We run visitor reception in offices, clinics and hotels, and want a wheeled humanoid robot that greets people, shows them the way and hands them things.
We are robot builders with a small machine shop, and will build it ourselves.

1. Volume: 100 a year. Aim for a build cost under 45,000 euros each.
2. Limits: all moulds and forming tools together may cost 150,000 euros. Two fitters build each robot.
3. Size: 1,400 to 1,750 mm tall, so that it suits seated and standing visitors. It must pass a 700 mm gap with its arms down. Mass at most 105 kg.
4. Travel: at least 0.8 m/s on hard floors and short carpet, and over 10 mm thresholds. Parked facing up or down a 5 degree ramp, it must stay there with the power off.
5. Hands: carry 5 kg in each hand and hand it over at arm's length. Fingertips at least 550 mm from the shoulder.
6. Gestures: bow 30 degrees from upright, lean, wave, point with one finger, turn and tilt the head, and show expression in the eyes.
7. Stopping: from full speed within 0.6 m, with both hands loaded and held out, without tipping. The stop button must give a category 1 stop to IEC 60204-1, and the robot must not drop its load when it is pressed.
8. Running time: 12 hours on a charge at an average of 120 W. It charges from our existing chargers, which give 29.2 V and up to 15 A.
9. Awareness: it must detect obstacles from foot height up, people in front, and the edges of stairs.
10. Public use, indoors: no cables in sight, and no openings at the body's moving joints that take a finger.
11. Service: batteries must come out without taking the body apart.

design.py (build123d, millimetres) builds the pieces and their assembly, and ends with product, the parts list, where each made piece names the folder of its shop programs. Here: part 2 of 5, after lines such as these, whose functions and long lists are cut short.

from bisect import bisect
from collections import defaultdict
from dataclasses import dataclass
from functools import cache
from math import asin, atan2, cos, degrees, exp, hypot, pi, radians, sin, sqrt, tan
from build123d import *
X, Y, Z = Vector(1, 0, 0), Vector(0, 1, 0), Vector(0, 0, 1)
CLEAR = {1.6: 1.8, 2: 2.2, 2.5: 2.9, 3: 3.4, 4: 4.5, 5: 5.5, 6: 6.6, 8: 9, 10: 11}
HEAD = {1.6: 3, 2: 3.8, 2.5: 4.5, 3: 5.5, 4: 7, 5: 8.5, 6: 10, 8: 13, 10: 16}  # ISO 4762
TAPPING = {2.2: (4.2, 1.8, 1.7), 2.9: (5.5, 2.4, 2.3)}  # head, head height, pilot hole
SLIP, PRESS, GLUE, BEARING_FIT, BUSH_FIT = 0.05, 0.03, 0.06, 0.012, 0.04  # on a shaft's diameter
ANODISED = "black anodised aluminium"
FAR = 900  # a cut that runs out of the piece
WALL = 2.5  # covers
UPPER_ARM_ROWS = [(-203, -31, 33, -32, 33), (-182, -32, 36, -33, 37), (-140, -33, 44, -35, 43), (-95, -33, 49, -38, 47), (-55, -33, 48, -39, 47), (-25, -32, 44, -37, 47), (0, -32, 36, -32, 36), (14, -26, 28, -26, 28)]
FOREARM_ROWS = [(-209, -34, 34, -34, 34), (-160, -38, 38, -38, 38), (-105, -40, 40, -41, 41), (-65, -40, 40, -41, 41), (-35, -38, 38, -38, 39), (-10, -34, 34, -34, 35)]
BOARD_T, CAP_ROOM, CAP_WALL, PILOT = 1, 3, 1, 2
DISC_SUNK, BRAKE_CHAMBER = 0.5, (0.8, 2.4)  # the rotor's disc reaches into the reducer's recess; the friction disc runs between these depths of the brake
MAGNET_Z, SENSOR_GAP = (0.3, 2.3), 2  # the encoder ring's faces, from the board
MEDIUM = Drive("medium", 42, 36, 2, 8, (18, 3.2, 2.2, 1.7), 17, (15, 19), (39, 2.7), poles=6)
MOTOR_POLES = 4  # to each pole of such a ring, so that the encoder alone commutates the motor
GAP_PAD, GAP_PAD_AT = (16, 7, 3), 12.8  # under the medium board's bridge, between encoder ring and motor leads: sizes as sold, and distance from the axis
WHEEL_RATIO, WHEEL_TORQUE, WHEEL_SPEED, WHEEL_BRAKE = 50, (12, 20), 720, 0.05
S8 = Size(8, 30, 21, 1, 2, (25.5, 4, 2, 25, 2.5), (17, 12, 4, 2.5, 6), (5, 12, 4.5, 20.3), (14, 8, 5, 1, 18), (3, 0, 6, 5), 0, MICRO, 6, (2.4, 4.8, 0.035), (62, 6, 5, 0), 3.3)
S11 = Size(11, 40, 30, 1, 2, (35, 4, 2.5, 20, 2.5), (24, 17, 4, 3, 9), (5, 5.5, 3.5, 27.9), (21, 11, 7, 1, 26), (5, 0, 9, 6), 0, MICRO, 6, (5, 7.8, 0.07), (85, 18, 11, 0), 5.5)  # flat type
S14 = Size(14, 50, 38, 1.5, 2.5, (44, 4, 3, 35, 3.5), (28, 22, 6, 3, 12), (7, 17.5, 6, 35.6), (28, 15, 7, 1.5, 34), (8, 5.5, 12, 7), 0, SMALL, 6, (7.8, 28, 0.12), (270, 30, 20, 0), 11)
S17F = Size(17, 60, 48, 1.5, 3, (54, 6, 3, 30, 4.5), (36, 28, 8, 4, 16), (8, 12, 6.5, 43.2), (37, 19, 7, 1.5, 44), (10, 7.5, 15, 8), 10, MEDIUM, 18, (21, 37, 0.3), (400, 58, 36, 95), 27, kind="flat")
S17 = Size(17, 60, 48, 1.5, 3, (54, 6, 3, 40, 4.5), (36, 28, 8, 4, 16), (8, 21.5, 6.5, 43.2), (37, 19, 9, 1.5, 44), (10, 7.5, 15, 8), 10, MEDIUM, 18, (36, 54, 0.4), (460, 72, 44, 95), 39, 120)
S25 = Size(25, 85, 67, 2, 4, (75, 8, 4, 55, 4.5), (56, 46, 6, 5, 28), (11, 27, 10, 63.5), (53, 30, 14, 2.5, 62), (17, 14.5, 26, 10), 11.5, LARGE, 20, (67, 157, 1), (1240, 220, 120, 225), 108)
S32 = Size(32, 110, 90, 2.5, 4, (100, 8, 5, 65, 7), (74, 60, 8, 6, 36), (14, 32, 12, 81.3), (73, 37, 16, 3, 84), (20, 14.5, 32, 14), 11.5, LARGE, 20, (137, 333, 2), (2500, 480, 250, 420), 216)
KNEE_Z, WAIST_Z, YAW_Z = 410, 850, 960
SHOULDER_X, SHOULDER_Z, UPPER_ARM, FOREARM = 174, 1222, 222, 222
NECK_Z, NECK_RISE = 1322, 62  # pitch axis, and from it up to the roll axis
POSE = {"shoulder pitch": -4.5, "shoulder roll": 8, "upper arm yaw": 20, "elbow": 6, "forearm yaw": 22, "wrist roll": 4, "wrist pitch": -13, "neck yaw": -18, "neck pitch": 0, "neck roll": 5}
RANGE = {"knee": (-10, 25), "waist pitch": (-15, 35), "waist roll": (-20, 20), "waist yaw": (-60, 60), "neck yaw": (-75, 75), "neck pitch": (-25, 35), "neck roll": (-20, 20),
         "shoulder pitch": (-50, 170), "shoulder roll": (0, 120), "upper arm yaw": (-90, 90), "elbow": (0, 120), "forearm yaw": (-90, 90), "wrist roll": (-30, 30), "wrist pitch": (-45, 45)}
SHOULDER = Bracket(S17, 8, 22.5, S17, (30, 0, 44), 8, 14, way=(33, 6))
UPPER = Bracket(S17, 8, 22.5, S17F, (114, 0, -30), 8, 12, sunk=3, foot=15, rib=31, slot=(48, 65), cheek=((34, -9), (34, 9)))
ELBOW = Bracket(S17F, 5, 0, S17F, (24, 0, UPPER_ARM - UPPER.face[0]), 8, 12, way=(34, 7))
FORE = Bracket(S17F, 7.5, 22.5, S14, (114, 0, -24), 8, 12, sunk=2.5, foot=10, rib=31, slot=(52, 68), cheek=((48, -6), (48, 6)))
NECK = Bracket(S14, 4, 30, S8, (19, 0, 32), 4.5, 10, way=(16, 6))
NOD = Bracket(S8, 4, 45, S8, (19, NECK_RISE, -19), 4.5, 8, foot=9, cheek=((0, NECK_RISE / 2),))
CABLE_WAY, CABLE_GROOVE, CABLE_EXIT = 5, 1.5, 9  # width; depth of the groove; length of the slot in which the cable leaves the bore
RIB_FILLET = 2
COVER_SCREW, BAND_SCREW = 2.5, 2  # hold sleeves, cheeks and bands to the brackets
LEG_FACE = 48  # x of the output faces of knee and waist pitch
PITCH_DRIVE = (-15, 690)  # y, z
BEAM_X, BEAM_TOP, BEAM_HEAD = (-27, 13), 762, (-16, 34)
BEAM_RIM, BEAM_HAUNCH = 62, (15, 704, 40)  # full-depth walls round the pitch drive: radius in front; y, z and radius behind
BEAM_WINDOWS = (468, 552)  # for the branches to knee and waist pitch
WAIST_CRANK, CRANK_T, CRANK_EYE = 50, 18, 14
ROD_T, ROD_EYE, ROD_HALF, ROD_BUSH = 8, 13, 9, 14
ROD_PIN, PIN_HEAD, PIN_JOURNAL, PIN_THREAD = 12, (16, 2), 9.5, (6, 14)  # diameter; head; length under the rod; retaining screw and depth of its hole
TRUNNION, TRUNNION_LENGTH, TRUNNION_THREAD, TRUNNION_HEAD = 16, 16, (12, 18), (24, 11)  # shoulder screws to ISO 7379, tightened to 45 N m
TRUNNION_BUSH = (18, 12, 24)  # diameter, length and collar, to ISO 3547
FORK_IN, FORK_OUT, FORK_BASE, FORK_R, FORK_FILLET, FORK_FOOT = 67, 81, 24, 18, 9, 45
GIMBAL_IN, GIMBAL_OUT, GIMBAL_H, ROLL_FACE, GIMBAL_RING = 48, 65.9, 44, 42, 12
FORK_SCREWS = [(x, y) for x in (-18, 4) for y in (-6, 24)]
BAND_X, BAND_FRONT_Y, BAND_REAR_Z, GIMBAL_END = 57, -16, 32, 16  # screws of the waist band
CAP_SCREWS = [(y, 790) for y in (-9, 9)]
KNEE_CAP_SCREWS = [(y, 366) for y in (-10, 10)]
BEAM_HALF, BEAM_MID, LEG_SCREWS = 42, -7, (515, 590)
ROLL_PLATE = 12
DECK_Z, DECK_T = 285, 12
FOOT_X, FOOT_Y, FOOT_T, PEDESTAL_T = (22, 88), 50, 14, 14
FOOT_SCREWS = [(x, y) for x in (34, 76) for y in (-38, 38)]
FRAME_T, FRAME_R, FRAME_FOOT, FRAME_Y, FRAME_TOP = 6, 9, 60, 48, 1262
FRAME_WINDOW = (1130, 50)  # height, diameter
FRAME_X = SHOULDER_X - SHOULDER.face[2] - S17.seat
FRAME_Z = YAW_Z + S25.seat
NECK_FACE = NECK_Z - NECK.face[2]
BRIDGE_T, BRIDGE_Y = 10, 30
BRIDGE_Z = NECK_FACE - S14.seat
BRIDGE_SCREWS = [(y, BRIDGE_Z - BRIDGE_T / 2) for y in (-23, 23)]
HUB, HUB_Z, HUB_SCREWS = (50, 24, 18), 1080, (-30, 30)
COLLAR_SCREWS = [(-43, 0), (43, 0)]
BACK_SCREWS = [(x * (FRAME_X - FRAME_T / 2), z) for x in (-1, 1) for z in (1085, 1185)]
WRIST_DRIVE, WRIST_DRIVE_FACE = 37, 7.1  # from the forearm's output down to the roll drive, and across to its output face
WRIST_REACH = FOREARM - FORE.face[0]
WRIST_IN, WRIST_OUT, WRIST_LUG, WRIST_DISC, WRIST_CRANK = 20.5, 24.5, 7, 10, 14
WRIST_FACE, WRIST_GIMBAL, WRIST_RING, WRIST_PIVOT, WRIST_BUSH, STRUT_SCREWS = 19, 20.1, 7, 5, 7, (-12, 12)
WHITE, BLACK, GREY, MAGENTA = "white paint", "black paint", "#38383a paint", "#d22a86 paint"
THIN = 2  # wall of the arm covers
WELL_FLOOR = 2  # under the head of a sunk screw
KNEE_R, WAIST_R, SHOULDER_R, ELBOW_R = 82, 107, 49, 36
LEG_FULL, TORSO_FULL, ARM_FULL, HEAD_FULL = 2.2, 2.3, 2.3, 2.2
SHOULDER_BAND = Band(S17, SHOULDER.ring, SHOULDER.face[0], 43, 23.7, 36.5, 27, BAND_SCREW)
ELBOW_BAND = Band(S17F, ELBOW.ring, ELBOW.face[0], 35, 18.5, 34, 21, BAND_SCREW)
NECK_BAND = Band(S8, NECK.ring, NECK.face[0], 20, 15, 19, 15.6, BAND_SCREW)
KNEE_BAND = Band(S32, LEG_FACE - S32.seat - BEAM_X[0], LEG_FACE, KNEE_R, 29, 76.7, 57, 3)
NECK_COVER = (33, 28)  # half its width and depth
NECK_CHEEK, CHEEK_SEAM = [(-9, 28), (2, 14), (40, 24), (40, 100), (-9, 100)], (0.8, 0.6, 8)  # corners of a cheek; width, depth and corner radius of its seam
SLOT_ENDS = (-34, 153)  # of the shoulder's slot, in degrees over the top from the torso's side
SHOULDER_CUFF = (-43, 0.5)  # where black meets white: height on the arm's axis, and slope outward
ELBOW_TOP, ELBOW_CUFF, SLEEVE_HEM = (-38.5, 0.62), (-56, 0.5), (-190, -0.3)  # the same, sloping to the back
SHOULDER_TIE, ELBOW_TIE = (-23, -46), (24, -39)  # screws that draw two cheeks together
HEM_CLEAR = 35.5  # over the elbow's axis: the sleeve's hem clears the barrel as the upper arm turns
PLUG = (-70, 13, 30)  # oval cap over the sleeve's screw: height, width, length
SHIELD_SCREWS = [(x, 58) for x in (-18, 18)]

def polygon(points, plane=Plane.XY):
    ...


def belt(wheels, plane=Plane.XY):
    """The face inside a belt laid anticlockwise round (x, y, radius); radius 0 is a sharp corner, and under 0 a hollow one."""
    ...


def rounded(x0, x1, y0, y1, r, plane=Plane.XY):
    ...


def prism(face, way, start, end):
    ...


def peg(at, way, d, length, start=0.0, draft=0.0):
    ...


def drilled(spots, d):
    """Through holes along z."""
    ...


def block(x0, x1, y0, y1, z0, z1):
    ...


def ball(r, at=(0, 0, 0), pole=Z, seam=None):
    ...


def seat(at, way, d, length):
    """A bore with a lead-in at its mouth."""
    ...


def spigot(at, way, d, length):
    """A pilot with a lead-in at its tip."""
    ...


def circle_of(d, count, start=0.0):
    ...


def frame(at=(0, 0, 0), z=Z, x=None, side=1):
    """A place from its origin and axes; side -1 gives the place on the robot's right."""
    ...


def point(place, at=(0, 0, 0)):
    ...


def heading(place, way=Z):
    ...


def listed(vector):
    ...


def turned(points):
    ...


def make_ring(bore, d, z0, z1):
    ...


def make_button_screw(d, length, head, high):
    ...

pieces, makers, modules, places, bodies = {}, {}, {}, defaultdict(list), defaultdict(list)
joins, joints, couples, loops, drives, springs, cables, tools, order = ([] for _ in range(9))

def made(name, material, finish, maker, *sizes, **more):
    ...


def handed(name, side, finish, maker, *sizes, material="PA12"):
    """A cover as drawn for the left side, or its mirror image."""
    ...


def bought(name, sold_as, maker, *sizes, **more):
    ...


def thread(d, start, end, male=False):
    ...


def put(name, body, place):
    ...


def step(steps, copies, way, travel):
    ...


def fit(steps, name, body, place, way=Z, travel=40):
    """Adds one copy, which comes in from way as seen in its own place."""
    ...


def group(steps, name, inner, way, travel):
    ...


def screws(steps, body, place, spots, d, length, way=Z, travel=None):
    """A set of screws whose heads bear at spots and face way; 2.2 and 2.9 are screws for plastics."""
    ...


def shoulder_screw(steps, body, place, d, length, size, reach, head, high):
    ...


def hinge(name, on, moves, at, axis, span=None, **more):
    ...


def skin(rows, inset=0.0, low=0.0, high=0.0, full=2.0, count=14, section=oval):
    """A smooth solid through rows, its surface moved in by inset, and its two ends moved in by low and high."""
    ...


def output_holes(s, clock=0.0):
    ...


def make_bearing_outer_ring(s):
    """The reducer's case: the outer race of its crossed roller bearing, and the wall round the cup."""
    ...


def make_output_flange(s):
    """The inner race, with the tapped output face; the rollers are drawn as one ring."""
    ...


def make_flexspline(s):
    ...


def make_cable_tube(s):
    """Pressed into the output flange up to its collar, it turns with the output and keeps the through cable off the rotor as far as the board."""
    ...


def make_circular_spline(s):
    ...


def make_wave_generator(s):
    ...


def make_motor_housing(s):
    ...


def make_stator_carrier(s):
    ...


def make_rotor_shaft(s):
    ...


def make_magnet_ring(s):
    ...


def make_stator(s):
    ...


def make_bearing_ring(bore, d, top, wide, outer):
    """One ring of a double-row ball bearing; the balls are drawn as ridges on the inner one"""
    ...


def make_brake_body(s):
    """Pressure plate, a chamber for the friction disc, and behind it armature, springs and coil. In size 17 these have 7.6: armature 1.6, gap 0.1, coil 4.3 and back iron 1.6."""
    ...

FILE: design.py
def make_brake_disc(s):
    top, r, bore = -s.rear, s.board.circle / 2 - s.board.screw - 1, (s.shaft[0] + GLUE) / 2
    front, back, hub = top - BRAKE_CHAMBER[0] - 0.1, top - BRAKE_CHAMBER[1] + 0.1, bore + 0.8
    return turned([(bore, top), (hub, top), (hub, front), (r, front), (r, back), (hub, back), (hub, top - s.brake), (bore, top - s.brake)])


def make_board_insulator(b):
    """It holds the board's copper and solder off the metal of carrier or brake."""
    bore, thick = b.insulator
    with BuildPart() as ring:
        with BuildSketch():
            Circle(b.d / 2 + 0.2)
            Circle(bore / 2, mode=Mode.SUBTRACT)
            with Locations(circle_of(b.circle, 2)):
                Circle(b.screw + 0.6)
                Circle(CLEAR[b.screw] / 2, mode=Mode.SUBTRACT)
            with Locations((0, b.leads[0])):
                RectangleRounded(2 * b.leads[1] + b.leads[2], b.leads[2], b.leads[2] / 3, mode=Mode.SUBTRACT)
        extrude(amount=thick)
    return ring.part


def make_gap_pad():
    """As squeezed between brake and board: it takes the bridge's heat into the module's metal."""
    with BuildPart() as pad:
        Box(*GAP_PAD[:2], MEDIUM.insulator[1], align=(Align.CENTER, Align.CENTER, Align.MIN))
    return pad.part


def make_drive_board(b):
    with BuildPart() as board:
        with BuildSketch():
            Circle(b.d / 2)
            if b.hole:
                Circle(b.hole / 2, mode=Mode.SUBTRACT)
            with Locations(circle_of(b.circle, 2)):
                Circle((b.screw + 0.2) / 2, mode=Mode.SUBTRACT)
        extrude(amount=BOARD_T)
    return board.part


def make_module_cap(s):
    r, top, screw = (s.body - 0.4) / 2, -s.length, s.board.screw
    edge = 2.5 if s.body - s.board.d > 5 else 1
    room = turned([(0, -s.end), (r - CAP_WALL, -s.end), (r - CAP_WALL, top + CAP_WALL, edge - 0.4), (0, top + CAP_WALL)])
    with BuildPart() as cap:
        revolve(polygon([(0, -s.end), (r, -s.end), (r, top, edge), (0, top)], Plane.XZ), Axis.Z)
        add(room.cut(*(prism(belt([(k * x, y, HEAD[screw] / 2 + 1.1) for k in (1, 3)]), Z, top, 0) for x, y in s.board_holes)), mode=Mode.SUBTRACT)
        add([peg((x, y, -s.end - CAP_WALL), -Z, HEAD[screw] + 0.5, FAR) for x, y in s.board_holes], mode=Mode.SUBTRACT)
        add(drilled(s.board_holes, CLEAR[screw]), mode=Mode.SUBTRACT)
        with BuildSketch(Plane.XY.offset(top)):  # way for the through cable and to the bus plug
            with Locations((0, -s.body / 2)):
                SlotCenterToCenter(s.body, s.board.plug[1], rotation=90)
        extrude(amount=CAP_WALL + CAP_ROOM, mode=Mode.SUBTRACT)
    return cap.part


def build_module(steps, name, s, place, case, output, clock, wheel):
    """Builds one module on the bench and slides it into its link; returns the copies of its motor and its gear."""
    inner, rotor, n, up = [], name + " rotor", s.tag, heading(place)
    (rated, peak), motor_torque, b = WHEEL_TORQUE if wheel else s.torque[:2], s.torque[2], s.board
    tag, ratio, mean = (f"{n} fast", WHEEL_RATIO, 26) if wheel else (n, s.ratio, s.mean)
    unit = f"strain wave reducer unit {n} with sealed crossed roller output bearing and Oldham hub, {ratio} to 1, mean load {mean} N m"
    part = lambda title, maker, share, **more: bought(f"{title} {tag}", unit, maker, s, material="bearing steel", finish="bright steel", grams=round(share * s.grams[0]), **more)
    tapped = [thread(s.out[3], (x, y, 0), (x, y, -s.gear[0])) for x, y in output_holes(s)]
    gear = [put(part("Output bearing outer ring", make_bearing_outer_ring, 0.45), case, place), put(part("Circular spline", make_circular_spline, 0.16), case, place),
            put(part("Output bearing flange", make_output_flange, 0.16, threads=tapped), output, place * Rot(0, 0, clock)), put(part("Flexspline", make_flexspline, 0.09), output, place),
            put(part("Wave generator", make_wave_generator, 0.14), rotor, place)]
    inner.append({"put": gear})
    if s.shaft[1]:
        tube = bought(f"Cable tube {n}", f"drawn stainless tube {s.tube:g} x {s.tube_wall:g}, {s.end - PILOT - 0.5:g} long, one end flanged and sized to s6", make_cable_tube, s, material="stainless steel 304", finish="stainless steel")
        joins.append([fit(inner, tube, output, place, Z, s.length), gear[2], "press"])
    motor = f"frameless outer-rotor brushless motor {s.motor[4]} x {s.motor[2]}, 24 V, {motor_torque} N m" + f", {MOTOR_POLES * b.poles} poles" * (b.poles > 2) + ", wound for 6000 rpm" * wheel
    cup = [{"put": [shaft := put(made(f"Rotor shaft {n}", "steel C45", "blackened steel", make_rotor_shaft, s), rotor, place)]}]
    magnets = fit(cup, bought(f"Motor rotor {tag}", motor, make_magnet_ring, s, material="steel ring with neodymium magnets", finish="nickel", grams=s.grams[2]), rotor, place, -Z, s.length)
    housed = [{"put": [housing := put(made(f"Motor housing {n}", "aluminium 6061-T6", ANODISED, make_motor_housing, s), case, place)]}]
    rear = [{"put": [carrier := put(made(f"Stator carrier {n}", "aluminium 6061-T6", "aluminium", make_stator_carrier, s), case, place)]}]
    stator = fit(rear, bought(f"Motor stator {tag}", motor, make_stator, s, material="laminated silicon steel, copper windings", finish="copper", grams=s.grams[1]), case, place, Z, 30)
    pair = f"double-row ball bearing {s.shaft[0]} x {s.shaft[2]} x {s.shaft[3]}"
    races = [put(bought(f"Rotor bearing {title} ring {n}", pair, make_bearing_ring, s.shaft[0], s.shaft[2], -s.disc - 0.8, s.shaft[3], outer, material="bearing steel", finish="bright steel"), body, place)
             for title, outer, body in (("outer", True, case), ("inner", False, rotor))]
    step(rear, races, up, 20)
    group(housed, name + " stator", rear, -up, s.length)
    group(housed, name + " rotor cup", cup, up, s.length)  # pressed in while a sleeve through the carrier's bore backs the bearing's inner ring
    group(inner, name + " motor", housed, -up, s.length)  # its shaft slides into the wave generator, so the gear takes no pressing force
    joins.extend([[shaft, gear[4], "glue"], [magnets, shaft, "glue"], [stator, carrier, "glue"], [carrier, housing, "glue"]])
    joins.extend([[races[0], carrier, "press"], [races[1], shaft, "press"]])  # transition fits against a shoulder, secured with retaining compound
    if s.brake:
        brake = f"slim spring-applied hollow brake {s.inside - 0.6:g} x {s.brake} with lead passages, 24 V to open and 8 V to hold, {WHEEL_BRAKE if wheel else 1.5 * motor_torque:g} N m"
        halves = [put(bought(f"Brake body {tag}", brake, make_brake_body, s, material="steel, copper coil", finish="zinc steel", grams=s.grams[3]), case, place),
                  put(bought(f"Brake disc {tag}", brake, make_brake_disc, s, material="steel, friction lining", finish="grey steel"), rotor, place)]
        step(inner, halves, -up, 30)
        joins.append([halves[1], shaft, "glue"])
        for k in (-1, 1):
            cable(1, via(case, place, *((b.brake_pads[0] + k, b.brake_pads[1], z - s.deck) for z in (b.insulator[1], 0))))
    magnetised = f"{b.poles}-pole radial" if b.poles > 2 else "diametric"
    ring = bought(f"Encoder ring {n}", f"{magnetised} ring magnet {s.shaft[0]} x {b.magnet} x 2, N45H", make_ring, s.shaft[0] + GLUE, b.magnet, *(z - s.deck for z in MAGNET_Z), material="neodymium", finish="nickel")
    joins.append([fit(inner, ring, rotor, place, -Z, 12), shaft, "glue"])
    fit(inner, made("Board insulator " + b.name, "PA12", "white plastic", make_board_insulator, b), case, place * Pos(0, 0, -s.deck), -Z, 12)
    if b is MEDIUM and not wheel:
        pad = bought("Thermal pad", "soft insulating thermal gap pad {} x {} x {}, 6 W/m K, one side adhesive".format(*GAP_PAD), make_gap_pad, material="silicone", finish="grey rubber", grams=1)
        joins.append([fit(inner, pad, case, place * Pos(0, GAP_PAD_AT, -s.deck), -Z, 12), halves[0], "glue"])
    if wheel:
        board = bought("Wheel drive board", "round brushless servo drive 42 with 14-bit magnetic encoder, brake output with a release input, CAN, 24 V 20 A", make_drive_board, b, material="FR4", finish="green", grams=12)
    elif s.shaft[1]:
        board = made("Drive board " + b.name, "FR4", "green", make_drive_board, b)
    else:
        board = bought("Drive board micro", "round brushless servo drive 19 with 14-bit multi-turn magnetic encoder and its backup cell, CAN, 10 to 32 V, 2 A", make_drive_board, b, material="FR4", finish="green", grams=2)
    fit(inner, board, case, place * frame((0, 0, -s.deck), -Z, X), Z, 12)
    for x, y in b.lead_holes:  # the phase leads, in glass sleeving, from the end winding to their pads
        start = min(y, (s.motor[0] + b.leads[3]) / 2 - 0.6)
        cable(b.leads[3], via(case, place, (x, start, 0.5 - s.back), (x, y, -s.deck)), "copper")
    fit(inner, made(f"Module cap {n}", "PA12", "black plastic", make_module_cap, s), case, place, -Z, 12)
    screws(inner, case, place, [(x, y, -s.end - CAP_WALL) for x, y in s.board_holes], b.screw, s.board_screw, -Z)
    group(steps, name + " module", inner, up, s.length - s.seat + 3)
    screws(steps, case, place, [(x, y, -s.mount[4]) for x, y in s.mounts], s.mount[2], s.mount[3])
    return [stator, magnets], [gear[4], gear[3]], rated, peak, ratio


def axis(steps, name, s, place, case, output, way, span, speed, clock=0.0, wheel=False, carried=False):
    """A driven axis. carried: the output is bolted to the link below, and the module rides on the link that it moves."""
    by, gear, rated, peak, ratio = build_module(steps, name, s, place, case, output, clock, wheel)
    modules[name] = (s, place, case, output)
    hinge(name, *((output, case) if carried else (case, output)), point(place), way, span)
    hinge(name + " rotor", case, name + " rotor", point(place), way)
    couples.append({"follows": name + " rotor", "drive": name, "ratio": ratio if carried else -ratio, "between": gear, "unit": True})
    drives.append({"joint": name, "by": by, "rated": rated, "peak": peak, "speed": speed, "brake": bool(s.brake)})


def ring_holes(s, place, depth):
    """The pilot bore and the tapped holes that take a module in this place."""
    back = -heading(place)
    return [seat(point(place, (0, 0, -s.seat)), back, s.body, depth), *(peg(point(place, (x, y, -s.seat)), back, s.mount[2], min(depth, 4 * s.mount[2])) for x, y in s.mounts)]


def flange_holes(s, place, holes, thick):
    """The cable way and the screw holes of a plate on the output in this place."""
    way = heading(place)
    return [peg(point(place), way, s.shaft[1] or 2.2, thick, -PILOT), *(peg(point(place, (x, y, 0)), way, CLEAR[s.out[3]], thick) for x, y in holes)]


def pilot(s, place, play=SLIP):
    return spigot(point(place), -heading(place), s.out[4] - play, PILOT)


def cover_holes(b):
    """Where covers are screwed on, as (point, outward): a band on the back of the ring, a sleeve on its rim, cheeks on the plate."""
    _, y, z = b.face
    if z > 0:
        return {"band": [((b.rear, y + k * b.holds.mount[0] / 2, z), -X) for k in (-1, 1)]}
    sleeve = [(((b.front + b.rear) / 2, k * (b.holds.od / 2 + 0.5), z), Y * k) for k in (-1, 1) if b.rib]
    return {"cheek": [((u, v, b.thick), Z) for u, v in b.cheek], "sleeve": sleeve}


def make_bracket(b):
    (_, y, z), r, hub, screw = b.face, b.holds.od / 2 + 0.5, b.on.out[0] / 2 + 0.5, b.on.out[3]
    with BuildPart() as bracket:
        if z > 0:  # an L: the ring stands on the plate's rear edge
            plate = belt([(0, 0, hub), (b.rear, hub, 0), (b.rear, -hub, 0)])
            side = (hub + 8, z - r, -8) if z > 3 * r else (hub, b.thick, 0)  # a long stem runs straight up to the ring
            ring = belt([(-hub, 0, 0), (hub, 0, 0), side, (0, z, r), (-side[0], *side[1:])], Plane.YZ)
        else:  # an L: the ring hangs beside the first module
            plate = belt([(0, 0, hub), (hub, y + b.foot, 0), (b.rear, y + b.foot, 0), (b.rear, y - b.foot, 0)] if y else
                         [(0, 0, hub), (hub + 14, -b.foot - 12, -12), (b.front, -b.foot, 0), (b.front, b.foot, 0), (hub + 14, b.foot + 12, -12)])
            ring = belt([(y + b.foot, b.thick, 0), (y - (r if y else b.foot), b.thick, 0), (y, z, r)], Plane.YZ)
            if b.rib:
                corners = block(b.rear - RIB_FILLET, b.rear, -b.foot - RIB_FILLET, b.foot + RIB_FILLET, -b.rib_depth, b.thick) & prism(ring, X, 0, b.rear)
                add([block(b.rib, b.rear, -b.foot, b.foot, -b.rib_depth, 0), corners.cut(*drilled([(b.rear - RIB_FILLET, k * (b.foot + RIB_FILLET)) for k in (-1, 1)], 2 * RIB_FILLET))])
        extrude(plate, b.thick, Z)
        add([prism(ring, X, b.rear, b.front), pilot(b.on, Location())])
        add(ring_holes(b.holds, b.module, b.ring + 3 * bool(b.rib)) + flange_holes(b.on, Location(), b.holes, b.thick), mode=Mode.SUBTRACT)
        if b.way:
            add(peg((b.rear, 0, z - b.way[0]), X, b.way[1], b.ring), mode=Mode.SUBTRACT)
        slot = lambda start, end, floor: prism(belt([(x, 0, CABLE_WAY / 2) for x in (start + CABLE_WAY / 2, end - CABLE_WAY / 2)]), Z, floor, b.thick)
        if b.flared:
            add(slot(b.front + 0.5, CABLE_WAY / 2, -FAR), mode=Mode.SUBTRACT)
        if b.slot:
            add([slot(-CABLE_WAY / 2, CABLE_EXIT, -FAR), slot(0, b.slot[1], b.thick - CABLE_GROOVE), slot(*b.slot, -FAR)], mode=Mode.SUBTRACT)
        if b.sunk:
            add([peg((u, v, b.thick), -Z, HEAD[screw] + 0.3, b.sunk) for u, v in b.holes], mode=Mode.SUBTRACT)
        for kind, holes in cover_holes(b).items():
            deep = {"band": b.ring, "cheek": b.thick + (b.rib_depth if b.rib else 0), "sleeve": (b.holds.od - b.holds.body) / 2 + 2}[kind]
            add([peg(at, -out, BAND_SCREW if kind == "band" else COVER_SCREW, deep, -1) for at, out in holes], mode=Mode.SUBTRACT)
    return bracket.part


def make_pedestal():
    knee, outer = frame((LEG_FACE, 0, KNEE_Z), X, Y), LEG_FACE + PEDESTAL_T
    with BuildPart() as pedestal:
        extrude(rounded(*FOOT_X, -FOOT_Y, FOOT_Y, 8, Plane.XY.offset(DECK_Z)), FOOT_T, Z)
        add(prism(belt([(-FOOT_Y, DECK_Z + FOOT_T, 0), (FOOT_Y, DECK_Z + FOOT_T, 0), (0, KNEE_Z, S32.out[0] / 2)], Plane.YZ), X, LEG_FACE, outer))
        add(pilot(S32, knee))
        add(flange_holes(S32, knee, output_holes(S32), PEDESTAL_T), mode=Mode.SUBTRACT)
        add(drilled(FOOT_SCREWS, CLEAR[8]) + [peg((outer, y, z), -X, 3, PEDESTAL_T) for y, z in KNEE_CAP_SCREWS], mode=Mode.SUBTRACT)
    return pedestal.part


def leg_modules():
    return [frame((LEG_FACE, y, z), X, Y) for y, z in ((0, KNEE_Z), PITCH_DRIVE)]


def make_leg_beam():
    """The push rod loads the head 80 beside the beam; the walls round the pitch drive's pocket take that bending at the beam's full depth."""
    r, (y, z), ring = S32.od / 2 + 1, PITCH_DRIVE, LEG_FACE - S32.seat
    back, front, bend = y + BEAM_HALF + 30, y - BEAM_HALF - 30, -30
    outline = belt([(0, KNEE_Z, r), (back, 505, bend), (back, 610, bend), BEAM_HAUNCH, (BEAM_HEAD[1], BEAM_TOP, 0), (BEAM_HEAD[0], BEAM_TOP, 0), (y, z, BEAM_RIM), (front, 600, bend)], Plane.YZ)
    with BuildPart() as beam:
        add(prism(outline, X, *BEAM_X))
        add([block(ring, FAR, -FAR, FAR, 0, KNEE_Z + r), peg((ring, y, z), X, 2 * r, FAR)], mode=Mode.SUBTRACT)
        add(block(ring, FAR, y - 28, y + 28, KNEE_Z, z), mode=Mode.SUBTRACT)
        add([prism(rounded(y - 12, y + 16, low, low + 26, 10, Plane.YZ), X, -FAR, FAR) for low in BEAM_WINDOWS], mode=Mode.SUBTRACT)
        add([hole for place in leg_modules() for hole in ring_holes(S32, place, ring - BEAM_X[0])], mode=Mode.SUBTRACT)
        add([peg((sx, sy, BEAM_TOP), -Z, 8, 20) for sx, sy in FORK_SCREWS], mode=Mode.SUBTRACT)
        add([peg((BEAM_MID, y + BEAM_HALF, sz), -Y, 4, 12) for sz in LEG_SCREWS], mode=Mode.SUBTRACT)
        add([peg((ring, k * S32.mount[0] / 2, KNEE_Z), -X, 3, FAR) for k in (-1, 1)], mode=Mode.SUBTRACT)
    return beam.part


def make_hip_fork():
    top = BEAM_TOP + FORK_BASE
    with BuildPart() as fork:
        add(prism(belt([(-FORK_R, BEAM_TOP, 0), (FORK_R, BEAM_TOP, 0), (0, WAIST_Z, FORK_R)], Plane.YZ), X, -FORK_OUT, FORK_OUT))
        add(prism(belt([*((k * (FORK_IN - FORK_FILLET), top + FORK_FILLET, FORK_FILLET) for k in (-1, 1)), (FORK_IN, FAR, 0), (-FORK_IN, FAR, 0)], Plane.XZ), Y, -FAR, FAR), mode=Mode.SUBTRACT)
        add(block(-FORK_FOOT, FORK_FOOT, 0, BEAM_HEAD[1], BEAM_TOP, top))
        add(peg((0, 0, WAIST_Z), X, TRUNNION_BUSH[0], FAR, -FAR), mode=Mode.SUBTRACT)
        add([peg((x, y, BEAM_TOP), Z, CLEAR[8], FORK_BASE) for x, y in FORK_SCREWS], mode=Mode.SUBTRACT)
        add([peg((k * FORK_OUT, y, z), X * -k, 3, 10) for k in (-1, 1) for y, z in CAP_SCREWS], mode=Mode.SUBTRACT)
    return fork.part


def make_waist_gimbal():
    """Drawn about the middle of the waist: it carries the roll module and swings on two trunnions."""
    roll = frame((0, ROLL_FACE, 0), Y, X)
    front = ROLL_FACE - S25.seat
    rear = front - GIMBAL_RING
    with BuildPart() as gimbal:
        add(block(-GIMBAL_OUT, GIMBAL_OUT, rear, front, -GIMBAL_H, GIMBAL_H))
        add(block(-GIMBAL_OUT, -GIMBAL_IN, front, GIMBAL_END, -GIMBAL_H, GIMBAL_H))
        add(block(GIMBAL_IN, GIMBAL_OUT, front, GIMBAL_END, -GIMBAL_H, GIMBAL_H))
        add(prism(belt([(0, -GIMBAL_H, 0), (GIMBAL_END, -GIMBAL_H, 0), (GIMBAL_END + 7, -25, -7), (WAIST_CRANK, 0, CRANK_EYE), (GIMBAL_END + 7, 25, -7), (GIMBAL_END, GIMBAL_H, 0), (0, GIMBAL_H, 0)], Plane.YZ), X, GIMBAL_IN, GIMBAL_OUT))
        add(ring_holes(S25, roll, GIMBAL_RING) + [block(0, GIMBAL_OUT - CRANK_T + PIN_HEAD[1], WAIST_CRANK - CRANK_EYE, FAR, -FAR, FAR)], mode=Mode.SUBTRACT)
        add([peg((0, 0, 0), X, TRUNNION_THREAD[0], FAR, -FAR), peg((0, WAIST_CRANK, 0), X, ROD_PIN, FAR)], mode=Mode.SUBTRACT)
        add([hole for x in (-BAND_X, BAND_X) for hole in (peg((x, BAND_FRONT_Y, GIMBAL_H), -Z, 3, 10), peg((x, GIMBAL_END, BAND_REAR_Z), -Y, 3, 10))], mode=Mode.SUBTRACT)
    return gimbal.part


def make_waist_yoke():
    """From the roll module's output up to the yaw module's."""
    r, high = S25.out[0] / 2, YAW_Z - WAIST_Z
    roll, yaw = frame((0, ROLL_FACE, 0), Y, Z), frame((0, 0, high), -Z, X)
    with BuildPart() as yoke:
        add(prism(belt([(0, 0, r), (r, high, 0), (-r, high, 0)], Plane.XZ), Y, ROLL_FACE, ROLL_FACE + ROLL_PLATE))
        add(prism(belt([(0, 0, r), (r, ROLL_FACE, 0), (-r, ROLL_FACE, 0)]), Z, high - ROLL_PLATE, high))
        add([pilot(S25, roll), pilot(S25, yaw)])
        add(flange_holes(S25, roll, output_holes(S25), ROLL_PLATE) + flange_holes(S25, yaw, output_holes(S25), ROLL_PLATE), mode=Mode.SUBTRACT)
        add([peg((x, ROLL_FACE, z), Y, 3, ROLL_PLATE) for x, z in SHIELD_SCREWS], mode=Mode.SUBTRACT)
    return yoke.part


def make_crank(s, reach, thick, eye, pin, head=None):
    holes, screw = output_holes(s, 180 / s.out[2]), s.out[3]
    with BuildPart() as crank:
        extrude(belt([(0, 0, s.out[0] / 2 + 1), (reach, 0, eye)]), thick, Z)
        add(pilot(s, Location()))
        add(flange_holes(s, Location(), holes, thick) + [peg((reach, 0, 0), Z, pin, thick)], mode=Mode.SUBTRACT)
        add([peg((x, y, thick), -Z, HEAD[screw] + 0.5, screw + 0.5) for x, y in holes], mode=Mode.SUBTRACT)
        if head:
            add(peg((reach, 0, 0), Z, head[0] + 1, head[1]), mode=Mode.SUBTRACT)
    return crank.part


def make_waist_crank():
    return make_crank(S32, WAIST_CRANK, CRANK_T, CRANK_EYE, ROD_PIN, PIN_HEAD)


def rod_pin_section(stock=0.0):
    """It stands on z = 0, the face of crank or gimbal."""
    (head, high), seat_r, journal = PIN_HEAD, (ROD_PIN + PRESS) / 2 + stock, (ROD_PIN - SLIP) / 2 + stock
    return [(0, -CRANK_T), (head / 2, -CRANK_T), (head / 2, high - CRANK_T), (seat_r, high - CRANK_T), (seat_r, -0.5), (journal, 0), (journal, PIN_JOURNAL, 0.5), (0, PIN_JOURNAL)]


def make_rod_pin():
    """Pressed through a reamed bore up to its head. The rod's 8.7 kN at peak torque bend it with 290 MPa, and press on the bore with 260."""
    with BuildPart() as pin:
        revolve(polygon(rod_pin_section(), Plane.XZ), Axis.Z)
        add(peg((0, 0, PIN_JOURNAL), -Z, *PIN_THREAD), mode=Mode.SUBTRACT)
    return pin.part


def make_waist_rod():
    low, high = waist_rod_ends()
    length, blend = (high - low).length, 20
    necks = [(x, k * (ROD_HALF + blend), -blend) for k, ends in ((-1, (20, length - 20)), (1, (length - 20, 20))) for x in ends]
    with BuildPart() as rod:
        extrude(belt([(0, 0, ROD_EYE), *necks[:2], (length, 0, ROD_EYE), *necks[2:]]), ROD_T, Z)
        with Locations((0, 0), (length, 0)):
            Hole(ROD_BUSH / 2)
    return rod.part


def make_push_rod(length, thick, eye, hole):
    with BuildPart() as rod:
        with BuildSketch():
            with Locations((length / 2, 0)):
                SlotCenterToCenter(length, 2 * eye)
            with Locations((0, 0), (length, 0)):
                Circle(hole / 2, mode=Mode.SUBTRACT)
        extrude(amount=thick)
    return rod.part


def make_flanged_bush(bore, length, flange):
    r = (bore + BUSH_FIT) / 2 + 1
    return turned([(bore / 2, 0), (flange / 2, 0), (flange / 2, 1), (r, 1), (r, length), (bore / 2, length)])


def frame_section():
    """Half the chest frame's outer face as seen from the front, as the corners of its bends."""
    return [(0, FRAME_Z), (FRAME_FOOT, FRAME_Z), (FRAME_X, FRAME_Z + FRAME_X - FRAME_FOOT), (FRAME_X, FRAME_TOP)]


def frame_side():
    """A leg of the chest frame as seen from the side."""
    return [(-FRAME_Y, FRAME_Z - 1), (FRAME_Y, FRAME_Z - 1), (FRAME_Y, SHOULDER_Z), (BRIDGE_Y + 2, FRAME_TOP), (-BRIDGE_Y - 2, FRAME_TOP), (-FRAME_Y, SHOULDER_Z)]


def shoulder_module(side):
    return frame((SHOULDER_X - SHOULDER.face[2], 0, SHOULDER_Z), X, Y * side, side)


def make_chest_frame():
    _, (x1, z1), (x2, z2), (_, top) = frame_section()
    out = FRAME_R + FRAME_T
    run = out * sin(pi / 8) / cos(pi / 8)
    bends = [(-x2 + out, z2 + run), (-x1 + run, z1 + out), (x1 - run, z1 + out), (x2 - out, z2 + run)]
    section = belt([(-x2, top, 0), *((x, z, out) for x, z in bends), (x2, top, 0), (x2 - FRAME_T, top, 0), *((x, z, -FRAME_R) for x, z in bends[::-1]), (FRAME_T - x2, top, 0)], Plane.XZ)
    with BuildPart() as chest:
        add(prism(section, Y, -FAR, FAR))
        add(prism(polygon(frame_side(), Plane.YZ), X, -FAR, FAR), mode=Mode.INTERSECT)
        for s, place in ((S25, frame((0, 0, YAW_Z), -Z, X)), (S17, shoulder_module(1)), (S17, shoulder_module(-1))):
            back = -heading(place)
            add([peg(point(place, (0, 0, -s.seat)), back, s.body + 0.2, FRAME_T)] + ring_holes(s, place, FRAME_T)[1:], mode=Mode.SUBTRACT)
        add([peg((0, y, z), X, CLEAR[4], FAR, -FAR) for y, z in BRIDGE_SCREWS] + [peg((0, 0, FRAME_WINDOW[0]), X, FRAME_WINDOW[1], FAR, -FAR)] + [peg((0, y, HUB_Z), X, 3, FAR) for y in HUB_SCREWS], mode=Mode.SUBTRACT)
        add([peg((x, FRAME_Y, z), -Y, 3, 12) for x, z in BACK_SCREWS], mode=Mode.SUBTRACT)
    return chest.part


def make_neck_bridge():
    half, low = FRAME_X - FRAME_T, BRIDGE_Z - BRIDGE_T
    with BuildPart() as bridge:
        add(block(-half, half, -BRIDGE_Y, BRIDGE_Y, low, BRIDGE_Z))
        add(ring_holes(S14, frame((0, 0, NECK_FACE), Z, X), BRIDGE_T), mode=Mode.SUBTRACT)
        add(drilled(circle_of(126, 2), 22) + drilled(COLLAR_SCREWS, 3), mode=Mode.SUBTRACT)
        add([peg((k * half, y, z), X * -k, 4, 14) for k in (-1, 1) for y, z in BRIDGE_SCREWS], mode=Mode.SUBTRACT)
    return bridge.part


def wrist_drive():
    return frame((WRIST_DRIVE_FACE, 0, WRIST_DRIVE), X, Y)


def wrist_screws():
    return [(x, y) for x, y in output_holes(S14) if abs(x) < S14.out[1] / 3]

def make_wrist_fork():
    """On the forearm's output; its long arm lies on the palm's side, and the strut is screwed to the other."""
    r, ring = S11.od / 2 + 0.5, WRIST_DRIVE_FACE - S11.seat
    with BuildPart() as fork:
        add(block(-WRIST_OUT, WRIST_IN, -r, r, 0, WRIST_DISC))
        add(prism(belt([(-r, WRIST_DISC, 0), (r, WRIST_DISC, 0), (r, WRIST_DRIVE + r, 0), (0, WRIST_REACH, WRIST_LUG), (-r, WRIST_DRIVE + r, 0)], Plane.YZ), X, -WRIST_OUT, -WRIST_IN))
        add([block(-WRIST_IN, ring, -r, r, WRIST_DISC, WRIST_DRIVE + r), pilot(S14, Location())])
        add(ring_holes(S11, wrist_drive(), ring + WRIST_OUT) + flange_holes(S14, Location(), wrist_screws(), WRIST_DISC), mode=Mode.SUBTRACT)
        add([peg((0, 0, WRIST_REACH), -X, WRIST_BUSH, FAR)] + [peg((WRIST_IN, y, WRIST_DISC / 2), -X, 4, 10) for y in STRUT_SCREWS], mode=Mode.SUBTRACT)
    return fork.part


def make_wrist_strut():
    """A T: the foot is wide, so that its screws hold the forearm's twist by friction."""
    (low, high), middle, blend = STRUT_SCREWS, WRIST_DISC / 2, 4
    root = (2 * middle + 1.5 + blend, WRIST_LUG + 0.5 + blend)
    with BuildPart() as strut:
        extrude(belt([(middle + 0.5, low, middle + 0.5), (root[0], -root[1], -blend), (WRIST_REACH, 0, WRIST_LUG), (*root, -blend), (middle + 0.5, high, middle + 0.5)]), WRIST_OUT - WRIST_IN, Z)
        with Locations([(middle, y) for y in STRUT_SCREWS]):
            Hole(CLEAR[4] / 2)
        with Locations((WRIST_REACH, 0)):
            Hole(WRIST_BUSH / 2)
    return strut.part


def wrist_module():
    return frame((0, -WRIST_FACE, 0), -Y, X)


def make_wrist_gimbal():
    front = S11.seat - WRIST_FACE
    with BuildPart() as gimbal:
        add(prism(belt([(0, 0, S11.od / 2), (WRIST_GIMBAL, -5, 0), (WRIST_GIMBAL, 5, 0), (0, 0, S11.od / 2), (-WRIST_GIMBAL, 5, 0), (-WRIST_GIMBAL, -5, 0)], Plane.XZ), Y, front, front + WRIST_RING))
        add([block(k * (S11.body / 2 + 0.4), k * WRIST_GIMBAL, front + WRIST_RING, WRIST_CRANK + 4, -5, 5) for k in (-1, 1)])
        add(ring_holes(S11, wrist_module(), WRIST_RING), mode=Mode.SUBTRACT)
        add([peg((0, y, 0), X, 3, FAR, -FAR) for y in (0, WRIST_CRANK)], mode=Mode.SUBTRACT)
    return gimbal.part


def span(name):
    return [end - POSE.get(name, 0) for end in RANGE[name]]


def line_cable_way(steps, s, body, place, plate, thick):
    """A bush keeps the twisting cable off the edges of the hole in a plate on the output."""
    bore, d, long = s.shaft[1] - 1, s.shaft[1], thick + PILOT
    bush = bought(f"Cable bush {d:g}x{long:g}", f"nylon cable bush {bore:g} x {d:g} x {long:g}", make_ring, bore, d - GLUE, -PILOT, thick, material="PA6", finish="white plastic")
    joins.append([fit(steps, bush, body, place, Z, long + 1), plate, "glue"])


def bolt_bracket(steps, name, b, body, place):
    """Bolts a bracket on the output in this place; returns the place of the module that it holds."""
    bracket = fit(steps, made(name, "aluminium 7075-T6", ANODISED, make_bracket, b), body, place, Z, 6)
    if b.way:
        below, d = b.way
        bush = bought(f"Cable bush {d:g}x{b.ring:g}", f"nylon cable bush {d - 1:g} x {d:g} x {b.ring:g}", make_ring, d - 1, d - GLUE, 0, b.ring, material="PA6", finish="white plastic")
        joins.append([fit(steps, bush, body, place * frame((b.rear, 0, b.face[2] - below), X, Y), -Z, b.ring + 1), bracket, "glue"])
    if b.way and not b.flared:
        line_cable_way(steps, b.on, body, place, bracket, b.thick)
    screws(steps, body, place, [(x, y, b.thick - b.sunk) for x, y in b.holes], b.on.out[3], b.screw)
    return place * b.module


def press_rod_pin(steps, lever, body, place):
    joins.append([fit(steps, made("Rod pin", "alloy steel 42CrMo4", "bright steel", make_rod_pin), body, place, -Z, CRANK_T + PIN_JOURNAL + 2), lever, "press"])


def build_leg(steps):
    knee, drive = leg_modules()
    inner = [{"put": [put(made("Leg beam", "aluminium 6061-T6", "clear anodised aluminium", make_leg_beam), "leg", Location())]}]
    axis(inner, "knee", S32, knee * Rot(0, 0, 180), "leg", "base", -X, span("knee"), 30, carried=True)
    axis(inner, "waist pitch", S32, drive, "leg", "waist crank", X, span("waist pitch"), 60, clock=22.5)
    bench = [{"put": [crank := put(made("Waist crank", "aluminium 7075-T6", "aluminium", make_waist_crank), "waist crank", drive)]}]
    press_rod_pin(bench, crank, "waist crank", drive * Pos(WAIST_CRANK, 0, CRANK_T))
    group(inner, "crank with pin", bench, X, 6)
    screws(inner, "waist crank", drive, [(x, y, CRANK_T - 6.5) for x, y in output_holes(S32, 22.5)], 6, 20)
    fit_band(inner, "Knee band", KNEE_BAND, "leg", knee * Rot(0, 0, 180), WHITE)
    group(steps, "leg", inner, -X, 6)
    screws(steps, "base", knee, [(x, y, PEDESTAL_T) for x, y in output_holes(S32)], 6, 25)


def waist_rod_ends():
    return Vector(0, PITCH_DRIVE[0] + WAIST_CRANK, PITCH_DRIVE[1]), Vector(0, WAIST_CRANK, WAIST_Z)


def build_waist(steps):
    middle, inner = Pos(0, 0, WAIST_Z), []
    fork = fit(steps, made("Hip fork", "aluminium 6061-T6", "aluminium", make_hip_fork), "leg", Location(), Z, 20)
    screws(steps, "leg", Location(), [(x, y, BEAM_TOP + FORK_BASE) for x, y in FORK_SCREWS], 8, 40)
    bush = bought("Trunnion bush", f"plain bearing with collar, PTFE lined, {TRUNNION} x {TRUNNION_BUSH[0]} x {TRUNNION_BUSH[1]}", make_flanged_bush, TRUNNION, *TRUNNION_BUSH[1:],
                  material="steel, bronze and PTFE lining", finish="grey steel")
    joins.extend([fit(steps, bush, "leg", middle * frame((FORK_IN - 1, 0, 0), X, Y, side), -Z, 18), fork, "press"] for side in (1, -1))
    (low, high), gimbal = waist_rod_ends(), put(made("Waist gimbal", "aluminium 7075-T6", "aluminium", make_waist_gimbal), "waist gimbal", middle)
    pins = {"waist crank": frame(low + X * (LEG_FACE + CRANK_T), X), "waist gimbal": frame(high + X * GIMBAL_OUT, X)}
    inner.append({"put": [gimbal]})
    press_rod_pin(inner, gimbal, "waist gimbal", pins["waist gimbal"])
    axis(inner, "waist roll", S25, middle * frame((0, ROLL_FACE, 0), Y, Z), "waist gimbal", "waist yoke", Y, span("waist roll"), 60)
    group(steps, "gimbal", inner, Z, 70)
    for side in (1, -1):
        shoulder_screw(steps, "waist gimbal", middle * frame((GIMBAL_OUT, 0, 0), X, Y, side), TRUNNION, TRUNNION_LENGTH, *TRUNNION_THREAD, *TRUNNION_HEAD)
    hinge("waist gimbal", "leg", "waist gimbal", point(middle), X)
    place = frame(low + X * (LEG_FACE + CRANK_T + 1), X, high - low)
    rod = [{"put": [link := put(made("Waist rod", "steel C45", "zinc steel", make_waist_rod), "waist rod", place)]}]
    bush = bought("Rod bush", f"plain bearing with collar, PTFE lined, {ROD_PIN} x {ROD_BUSH} x 9", make_flanged_bush, ROD_PIN, 9, 20, material="steel, bronze and PTFE lining", finish="grey steel")
    joins.extend([fit(rod, bush, "waist rod", place * Pos(x, 0, -1), -Z, 12), link, "press"] for x in (0, (high - low).length))
    group(steps, "waist rod", rod, X, 30)
    washer = bought("Rod washer", "large washer ISO 7093 M6, 6.4 x 18 x 1.6", make_ring, 6.4, 18, 0, 1.6, material="steel", finish="zinc steel")
    button = bought("Button screw M6x10", "ISO7380 M6x10", make_button_screw, PIN_THREAD[0], 10, 10.5, 3.3)
    for body, pin in pins.items():
        fit(steps, washer, body, pin * Pos(0, 0, PIN_JOURNAL), Z, 10)
        fit(steps, button, body, pin * Pos(0, 0, PIN_JOURNAL + 1.6), Z, 12)
    hinge("waist rod", "waist crank", "waist rod", low + X * (FORK_IN + ROD_T / 2), X)
    loops.append({"between": ["waist rod", "waist gimbal"], "at": listed(high + X * (FORK_IN + ROD_T / 2)), "axis": listed(X)})


def build_chest(steps):
    middle, yaw, alu = Pos(0, 0, WAIST_Z), frame((0, 0, YAW_Z), -Z, X), ("aluminium 6061-T6", "aluminium")
    inner = [{"put": [put(made("Chest frame", "aluminium 5052-H32", "aluminium", make_chest_frame), "torso", Location())]}]
    axis(inner, "waist yaw", S25, yaw * Rot(0, 0, 180), "torso", "waist yoke", Z, span("waist yaw"), 90, carried=True)
    fit(inner, made("Waist yoke", "aluminium 7075-T6", "aluminium", make_waist_yoke), "waist yoke", middle, -Z, 6)
    screws(inner, "waist yoke", yaw, [(x, y, ROLL_PLATE) for x, y in output_holes(S25)], 5, 20)
    fit_unit(inner, "Bus hub", "distribution block with CAN hub and ways for 12 V and the stop circuit, 24 V 30 A: one direct output, two with electronic fuses of 10 A, and from a second supply three of 3 A, 6 A for 1 s", 60, "torso", frame((FRAME_X - FRAME_T, 0, HUB_Z), -X, Y), HUB, [(y, 0) for y in HUB_SCREWS], 3, 8)
    fit(inner, made("Neck bridge", *alu, make_neck_bridge), "torso", Location(), Z, 30)
    for side in (1, -1):
        screws(inner, "torso", Location(), [(side * FRAME_X, y, z) for y, z in BRIDGE_SCREWS], 4, 16, X * side)
    group(steps, "chest", inner, Y, 6)
    screws(steps, "waist yoke", middle * frame((0, ROLL_FACE, 0), Y, Z), [(x, y, ROLL_PLATE) for x, y in output_holes(S25)], 5, 20)


@cache
def arm_frames(side):
    shoulder = Pos(side * SHOULDER_X, 0, SHOULDER_Z) * Rot(-POSE["shoulder pitch"], 0, 0)
    upper = shoulder * Rot(0, -side * POSE["shoulder roll"], 0)
    elbow = upper * Pos(0, 0, -UPPER_ARM) * Rot(0, 0, side * POSE["upper arm yaw"])
    fore = elbow * Rot(-POSE["elbow"], 0, 0)
    wrist = fore * Pos(0, 0, -FOREARM) * Rot(0, 0, side * POSE["forearm yaw"])
    gimbal = wrist * Rot(-POSE["wrist roll"], 0, 0)
    return {"shoulder": shoulder, "upper arm": upper, "elbow": elbow, "forearm": fore, "wrist": wrist, "wrist gimbal": gimbal, "hand": gimbal * Rot(0, side * POSE["wrist pitch"], 0)}


def build_arm(steps, side):
    who, at = "left " if side > 0 else "right ", arm_frames(side)
    on = lambda link, *place: at[link] * frame(*place, side=side)

    def joint(name, s, place, case, output, way, speed, clock):
        axis(steps, who + name, s, place, case, who + output, heading(at[output], way), span(name), speed, clock)

    def turn(place, bracket):
        """How far a bracket is turned on its module, without the clocking of its own holes."""
        x = heading(place.inverse() * bracket, X)
        return degrees(atan2(x.Y, x.X))
    module, plate = shoulder_module(side), on("shoulder", (-SHOULDER.face[2], 0, 0), X, Y)
    joint("shoulder pitch", S17, module, "torso", "shoulder", -X, 120, turn(module, plate) + SHOULDER.clock)
    module, plate = bolt_bracket(steps, "Shoulder bracket", SHOULDER, who + "shoulder", plate), on("upper arm", (0, SHOULDER.face[0], 0), Y, -Z)
    joint("shoulder roll", S17, module, who + "shoulder", "upper arm", Y * -side, 120, turn(module, plate) + UPPER.clock)
    fit_band(steps, "Shoulder band", SHOULDER_BAND, who + "shoulder", module)
    module, plate = bolt_bracket(steps, "Upper arm bracket", UPPER, who + "upper arm", plate), on("elbow", (0, 0, ELBOW.face[2]), -Z, X)
    joint("upper arm yaw", S17F, module, who + "upper arm", "elbow", Z * side, 150, turn(module, plate) + ELBOW.clock)
    cover_upper_arm(steps, side)
    module, plate = bolt_bracket(steps, "Elbow bracket", ELBOW, who + "elbow", plate), on("forearm", (ELBOW.face[0], 0, 0), X, -Z)
    joint("elbow", S17F, module, who + "elbow", "forearm", -X, 150, turn(module, plate) + FORE.clock)
    fit_band(steps, "Elbow band", ELBOW_BAND, who + "elbow", module)
    module, plate = bolt_bracket(steps, "Forearm bracket", FORE, who + "forearm", plate), on("wrist", (0, 0, WRIST_REACH), -Z, X)
    joint("forearm yaw", S14, module, who + "forearm", "wrist", Z * side, 180, turn(module, plate))
    build_wrist(steps, side, plate)
    cover_forearm(steps, side)
    build_hand(steps, side)


def build_wrist(steps, side, plate):
    who, at, hard = "left " if side > 0 else "right ", arm_frames(side), ("aluminium 7075-T6", "aluminium")
    wrist, gimbal, crank, rod, way = who + "wrist", who + "wrist gimbal", who + "wrist crank", who + "wrist rod", heading(at["wrist"], -X)
    on = lambda link, *place: at[link] * frame(*place, side=side)
    line_cable_way(steps, S14, wrist, plate, fit(steps, made("Wrist fork", *hard, make_wrist_fork), wrist, plate, Z, 6), WRIST_DISC)
    screws(steps, wrist, plate, [(x, y, WRIST_DISC) for x, y in wrist_screws()], 3, 14)
    drive, rise = plate * wrist_drive(), WRIST_REACH - WRIST_DRIVE
    arm = Vector(0, cos(radians(POSE["wrist roll"])), -sin(radians(POSE["wrist roll"])))
    lever = on("wrist", (WRIST_DRIVE_FACE, 0, rise), X, arm)
    x = heading(drive.inverse() * lever, X)
    axis(steps, who + "wrist roll", S11, drive, wrist, crank, way, span("wrist roll"), 180, degrees(atan2(x.Y, x.X)) + 45)
    thick = WRIST_GIMBAL - WRIST_DRIVE_FACE
    fit(steps, made("Wrist crank", *hard, make_crank, S11, WRIST_CRANK, thick, 4, 3), crank, lever, Z, 6)
    screws(steps, crank, lever, [(x, y, thick - 3.5) for x, y in output_holes(S11, 45)], 3, 14)
    cross = at["wrist gimbal"]
    inner = [{"put": [put(made("Wrist gimbal", hard[0], ANODISED, make_wrist_gimbal), gimbal, cross)]}]
    axis(inner, who + "wrist pitch", S11, cross * wrist_module(), gimbal, who + "hand", heading(cross, Y * side), span("wrist pitch"), 180, 45 - side * POSE["wrist pitch"])
    group(steps, who + "wrist gimbal", inner, heading(at["wrist"], X * side), 50)
    fit(steps, made("Wrist strut", "stainless steel 304", "stainless steel", make_wrist_strut), wrist, plate * frame((WRIST_IN, 0, 0), X, Z), Z, 10)
    screws(steps, wrist, plate, [(WRIST_OUT, y, WRIST_DISC / 2) for y in STRUT_SCREWS], 4, 12, X)
    long = WRIST_OUT - WRIST_IN
    bush = bought("Wrist bush", f"plain bearing, PTFE lined, {WRIST_PIVOT} x {WRIST_BUSH} x {long:g}", make_ring, WRIST_PIVOT, WRIST_BUSH + BUSH_FIT, 0, long, material="steel, bronze and PTFE lining", finish="grey steel")
    for k, lug in ((1, "Wrist strut"), (-1, "Wrist fork")):
        joins.append([fit(steps, bush, wrist, on("wrist", (k * WRIST_IN, 0, 0), X * k, Z), Z, long + 1), f"{lug}-{len(places[lug])}", "press"])
    for k in (1, -1):
        shoulder_screw(steps, gimbal, cross * frame((WRIST_GIMBAL, 0, 0), X, Y, k), WRIST_PIVOT, 4.5, 3, 4, 7, 2)
    hinge(gimbal, wrist, gimbal, point(cross), way)
    low, high = (arm * WRIST_CRANK + Vector(WRIST_GIMBAL, 0, z) for z in (0, rise))
    fit(steps, made("Wrist rod", "phosphor bronze", "bronze", make_push_rod, rise, 2, 4, 4), rod, on("wrist", low + X * 0.1, X, Z), Z, 10)
    for body, spot in ((gimbal, low), (crank, high)):
        shoulder_screw(steps, body, on("wrist", spot, X, Z), 4, 2.2, 3, 4, 6, 2)
    hinge(rod, crank, rod, point(on("wrist", high + X)), way)
    loops.append({"between": [rod, gimbal], "at": listed(point(on("wrist", low + X))), "axis": listed(way)})


@cache
def neck_frames():
    neck = Pos(0, 0, NECK_Z) * Rot(0, 0, POSE["neck yaw"])
    nod = neck * Rot(POSE["neck pitch"], 0, 0)
    return neck, nod, nod * Pos(0, 0, NECK_RISE) * Rot(0, POSE["neck roll"], 0)


def build_neck(steps):
    neck, nod, head = neck_frames()
    axis(steps, "neck yaw", S14, frame((0, 0, NECK_FACE), Z, X), "torso", "neck", Z, span("neck yaw"), 150, POSE["neck yaw"] + 180 + NECK.clock)
    module = bolt_bracket(steps, "Neck bracket", NECK, "neck", neck * frame((0, 0, -NECK.face[2]), Z, -X))
    axis(steps, "neck pitch", S8, module, "neck", "upper neck", heading(neck, X), span("neck pitch"), 120, NOD.clock)
    fit_band(steps, "Neck band", NECK_BAND, "neck", module)
    fit(steps, made("Neck collar", "PA12", BLACK, make_neck_collar), "torso", Location(), Z, 90)
    screws(steps, "torso", Location(), [(x, y, BRIDGE_Z + WALL) for x, y in COLLAR_SCREWS], 3, 8)
    module = bolt_bracket(steps, "Head bracket", NOD, "upper neck", nod * frame((-NECK.face[0], 0, 0), -X, -Y))
    fit(steps, made("Neck cover", "PA12", BLACK, make_neck_cover), "upper neck", nod, Z, 110)
    screws(steps, "upper neck", nod, [(-NECK.face[0] - NOD.thick - WELL_FLOOR, 0, NECK_RISE / 2)], COVER_SCREW, 6, -X)
    axis(steps, "neck roll", S8, module, "upper neck", "head", heading(nod, Y), span("neck roll"), 120, 45 - POSE["neck roll"])


def well(at, way, d, draft=0.0):
    """A tube from the skin down to a screw's seat at this point: its boss, and what is cut from it."""
    head, hole = (TAPPING[d][0], d + 0.4) if d in TAPPING else (HEAD[d], CLEAR[d])
    bore = max(head + 1, 8 if draft else 0)
    return peg(at, way, bore + 3.5, FAR, 0, draft), [peg(at, way, hole, FAR, -1), peg(at, way, bore, FAR, WELL_FLOOR, draft)]


def post(at, way, d, draft=0.0):
    """A boss from the skin to this point, with a pilot hole for a screw for plastics."""
    return peg(at, way, (2.1 if draft else 2.6) * d, FAR, 0, draft), [peg(at, way, TAPPING[d][2], (6.2 if draft else 3.6) * d, -1)]


def hollowed(room, features):
    """The room inside a cover, less its bosses."""
    return room.cut(*(boss for boss, _ in features))


def holes_of(features):
    return [hole for _, holes in features for hole in holes]


def moulded(form, *drilled_after):
    """A cover from its form: the solid that the cavity shapes, and all that the core takes."""
    outside, inside = form
    with BuildPart() as cover:
        add(outside)
        add([inside, *drilled_after], mode=Mode.SUBTRACT)
    return cover.part


def beyond(at, way):
    """All that lies on one side of a plane."""
    return peg(at, way, 6 * FAR, 2 * FAR)


def sloped(line, along, up=1):
    """All above (or below) a plane that cuts the z axis at line[0] and rises by line[1] along this way."""
    return beyond((0, 0, line[0]), (Z - along * line[1]) * up)


def make_band(b):
    s, wall = b.on, THIN if b.r < 60 else WALL
    back = -s.seat - b.ring
    arc = lambda inset, half: Face(Wire([Edge.make_three_point_arc((b.edge - inset, 0, half - b.centre), (b.r - inset, 0, -b.centre), (b.edge - inset, 0, -half - b.centre)),
                                         *Wire.make_polygon([(b.edge - inset, 0, -half - b.centre), (0, 0, -half - b.centre), (0, 0, half - b.centre), (b.edge - inset, 0, half - b.centre)], close=False).edges()]))
    with BuildPart() as band:
        revolve(arc(0, b.half), Axis.Z)
        revolve(arc(wall, b.half), Axis.Z, mode=Mode.SUBTRACT)
        add(peg((0, 0, back), -Z, FAR, THIN) & Solid.revolve(arc(wall / 2, b.half), 360, Axis.Z))
        add([peg((0, 0, 0), -Z, s.body + 0.6, FAR), block(-b.gap, b.gap, -FAR, -s.body / 4, -FAR, FAR)] + drilled(circle_of(s.mount[0], 2), CLEAR[b.screw]), mode=Mode.SUBTRACT)
    return band.part


def fit_band(steps, name, b, body, module, finish=BLACK):
    fit(steps, made(name, "PA12", finish, make_band, b), body, module, -Z, b.on.length)
    screws(steps, body, module, [(x, y, -b.on.seat - b.ring - THIN) for x, y in circle_of(b.on.mount[0], 2)], b.screw, 6 if b.screw < 3 else 8, -Z, 35)


def make_neck_collar():
    top, r = NECK_Z - 11, 38.3
    with BuildPart() as collar:
        revolve(polygon([(26, BRIDGE_Z), (28, BRIDGE_Z), (28, top - 28), (r, top - 18), (r, top, 0.8), (r - 2, top), (r - 2, top - 17), (26, top - 27)], Plane.XZ), Axis.Z)
        add([block(k * 27, k * 49, -6, 6, BRIDGE_Z, BRIDGE_Z + WALL) for k in (-1, 1)])
        add(drilled(COLLAR_SCREWS, CLEAR[3]), mode=Mode.SUBTRACT)
    return collar.part


def make_neck_cover():
    """From the pitch axis up: two cheeks, the column of the throat between them, and a hood round the roll module."""
    (wide, deep), chin, top = NECK_COVER, NECK_RISE - 18, NECK_RISE + 6
    seat_of_screw = [well((-NECK.face[0] - NOD.thick, 0, NECK_RISE / 2), -X, COVER_SCREW)]
    half = lambda t: [(22.5, -21.5, -2.5 - t), (wide - 12, -6, 12 - t), (wide - 12, 8, 12 - t)]
    plan = lambda t: belt([(0, 21 - deep, 21 - t), *half(t), (0, deep - 22, 22 - t), *((-x, y, r) for x, y, r in half(t)[::-1])])
    side = belt([(0, 0, 17), (deep + 2, -4, 0), (deep + 2, top, 0), (-14, top, 0), (-14, chin, 0), (-deep - 2, chin, 0), (-deep - 2, -6, 0)], Plane.YZ)
    cheek = lambda t: prism(belt([(y, z, CHEEK_SEAM[2] - t) for y, z in NECK_CHEEK], Plane.YZ), X, -2 * wide - t, 2 * wide + t)
    with BuildPart() as cover:
        add(prism(plan(0), Z, -20, top) & prism(side, X, -FAR, FAR))
        add(cheek(0).cut(cheek(CHEEK_SEAM[0]), prism(plan(CHEEK_SEAM[1]), Z, -FAR, FAR)), mode=Mode.SUBTRACT)
        add(hollowed(prism(plan(THIN), Z, -FAR, FAR), seat_of_screw), mode=Mode.SUBTRACT)
        add(holes_of(seat_of_screw), mode=Mode.SUBTRACT)
    return cover.part


def upper_arm_skin(inset=0.0):
    return skin(UPPER_ARM_ROWS, inset, low=-1 if inset else 0, high=inset, full=ARM_FULL, count=12)


def shoulder_screws():
    return [Vector(v, SHOULDER.face[0] + UPPER.thick, -u) for u, v in UPPER.cheek], Vector(SHOULDER_TIE[0], 0, SHOULDER_TIE[1])


@cache
def make_shoulder_cheek(rear):
    way, (on_plate, tie) = Y if rear else -Y, shoulder_screws()
    features = [*(well(at, Y, COVER_SCREW) for at in on_plate), well(tie, Y, 2.2)] if rear else [post(tie, -Y, 2.2)]
    rays = [(-70 * cos(radians(a)), 70 * sin(radians(a))) for a in (SLOT_ENDS[0], 20, 90, SLOT_ENDS[1])]
    with BuildPart() as cheek:
        add([upper_arm_skin(), ball(SHOULDER_R, pole=Y, seam=-Z)])
        add(beyond((0, 0, 0), way) & sloped(SHOULDER_CUFF, X), mode=Mode.INTERSECT)
        add(hollowed(upper_arm_skin(THIN) + ball(SHOULDER_R - THIN, pole=Y, seam=-Z), features), mode=Mode.SUBTRACT)
        add(prism(polygon([(0, 0), *rays], Plane.XZ), Y, -SHOULDER_BAND.half - 0.8, SHOULDER_BAND.half + 0.8), mode=Mode.SUBTRACT)
        add(holes_of(features), mode=Mode.SUBTRACT)
    return cheek.part


def sleeve_screw(b, way):
    return Vector(0, 0, -(b.front + b.rear) / 2) + way * (b.holds.od / 2 + 0.5)


def plug_outline(gap):
    z, wide, long = PLUG
    return prism(belt([(0, z + k * (long - wide) / 2, wide / 2 + gap) for k in (-1, 1)], Plane.YZ), X, 0, FAR)


@cache
def make_upper_arm_sleeve():
    features = [well(sleeve_screw(UPPER, X), X, COVER_SCREW)]  # its inner wall bears on the ring
    with BuildPart() as sleeve:
        add(upper_arm_skin() & (sloped(SHOULDER_CUFF, X, -1) & sloped(SLEEVE_HEM, Y)))
        add(hollowed(upper_arm_skin(THIN), features + [(plug_outline(2) & beyond((43, 0, 0), X), [])]), mode=Mode.SUBTRACT)
        add([plug_outline(0.3) & beyond((46, 0, 0), X), beyond((0, 0, HEM_CLEAR - UPPER_ARM), -Z)], mode=Mode.SUBTRACT)
        add(holes_of(features), mode=Mode.SUBTRACT)
    return sleeve.part


@cache
def make_sleeve_plug():
    with BuildPart() as plug:
        add(upper_arm_skin() & (plug_outline(0) & beyond((46, 0, 0), X)))
    return plug.part


def cover_upper_arm(steps, side):
    body, at = ("left" if side > 0 else "right") + " upper arm", arm_frames(side)["upper arm"]
    flip = lambda v: (side * v.X, v.Y, v.Z)
    on_plate, tie = shoulder_screws()
    for name, rear in (("rear shoulder cheek", True), ("front shoulder cheek", False)):
        fit(steps, handed(name, side, BLACK, make_shoulder_cheek, rear), body, at, Y if rear else -Y, 50)
    screws(steps, body, at, [spot + Y * WELL_FLOOR for spot in on_plate], COVER_SCREW, 6, Y, 12)
    screws(steps, body, at, [flip(tie + Y * WELL_FLOOR)], 2.2, 9.5, Y, 50)
    sleeve = fit(steps, handed("upper arm sleeve", side, WHITE, make_upper_arm_sleeve), body, at, -Z, 110)
    screws(steps, body, at, [flip(sleeve_screw(UPPER, X) + X * WELL_FLOOR)], COVER_SCREW, 8, X * side, 30)
    joins.append([fit(steps, handed("sleeve plug", side, WHITE, make_sleeve_plug), body, at, X * side, 10), sleeve, "glue"])  # on foam tape, which lets go for the screw under it


def forearm_skin(inset=0.0):
    return skin(FOREARM_ROWS, inset, low=-1 if inset else 0, high=inset, count=10)


def elbow_screws():
    return Vector(ELBOW.face[0] + FORE.thick, FORE.cheek[1][1], -FORE.cheek[1][0]), Vector(0, *ELBOW_TIE)
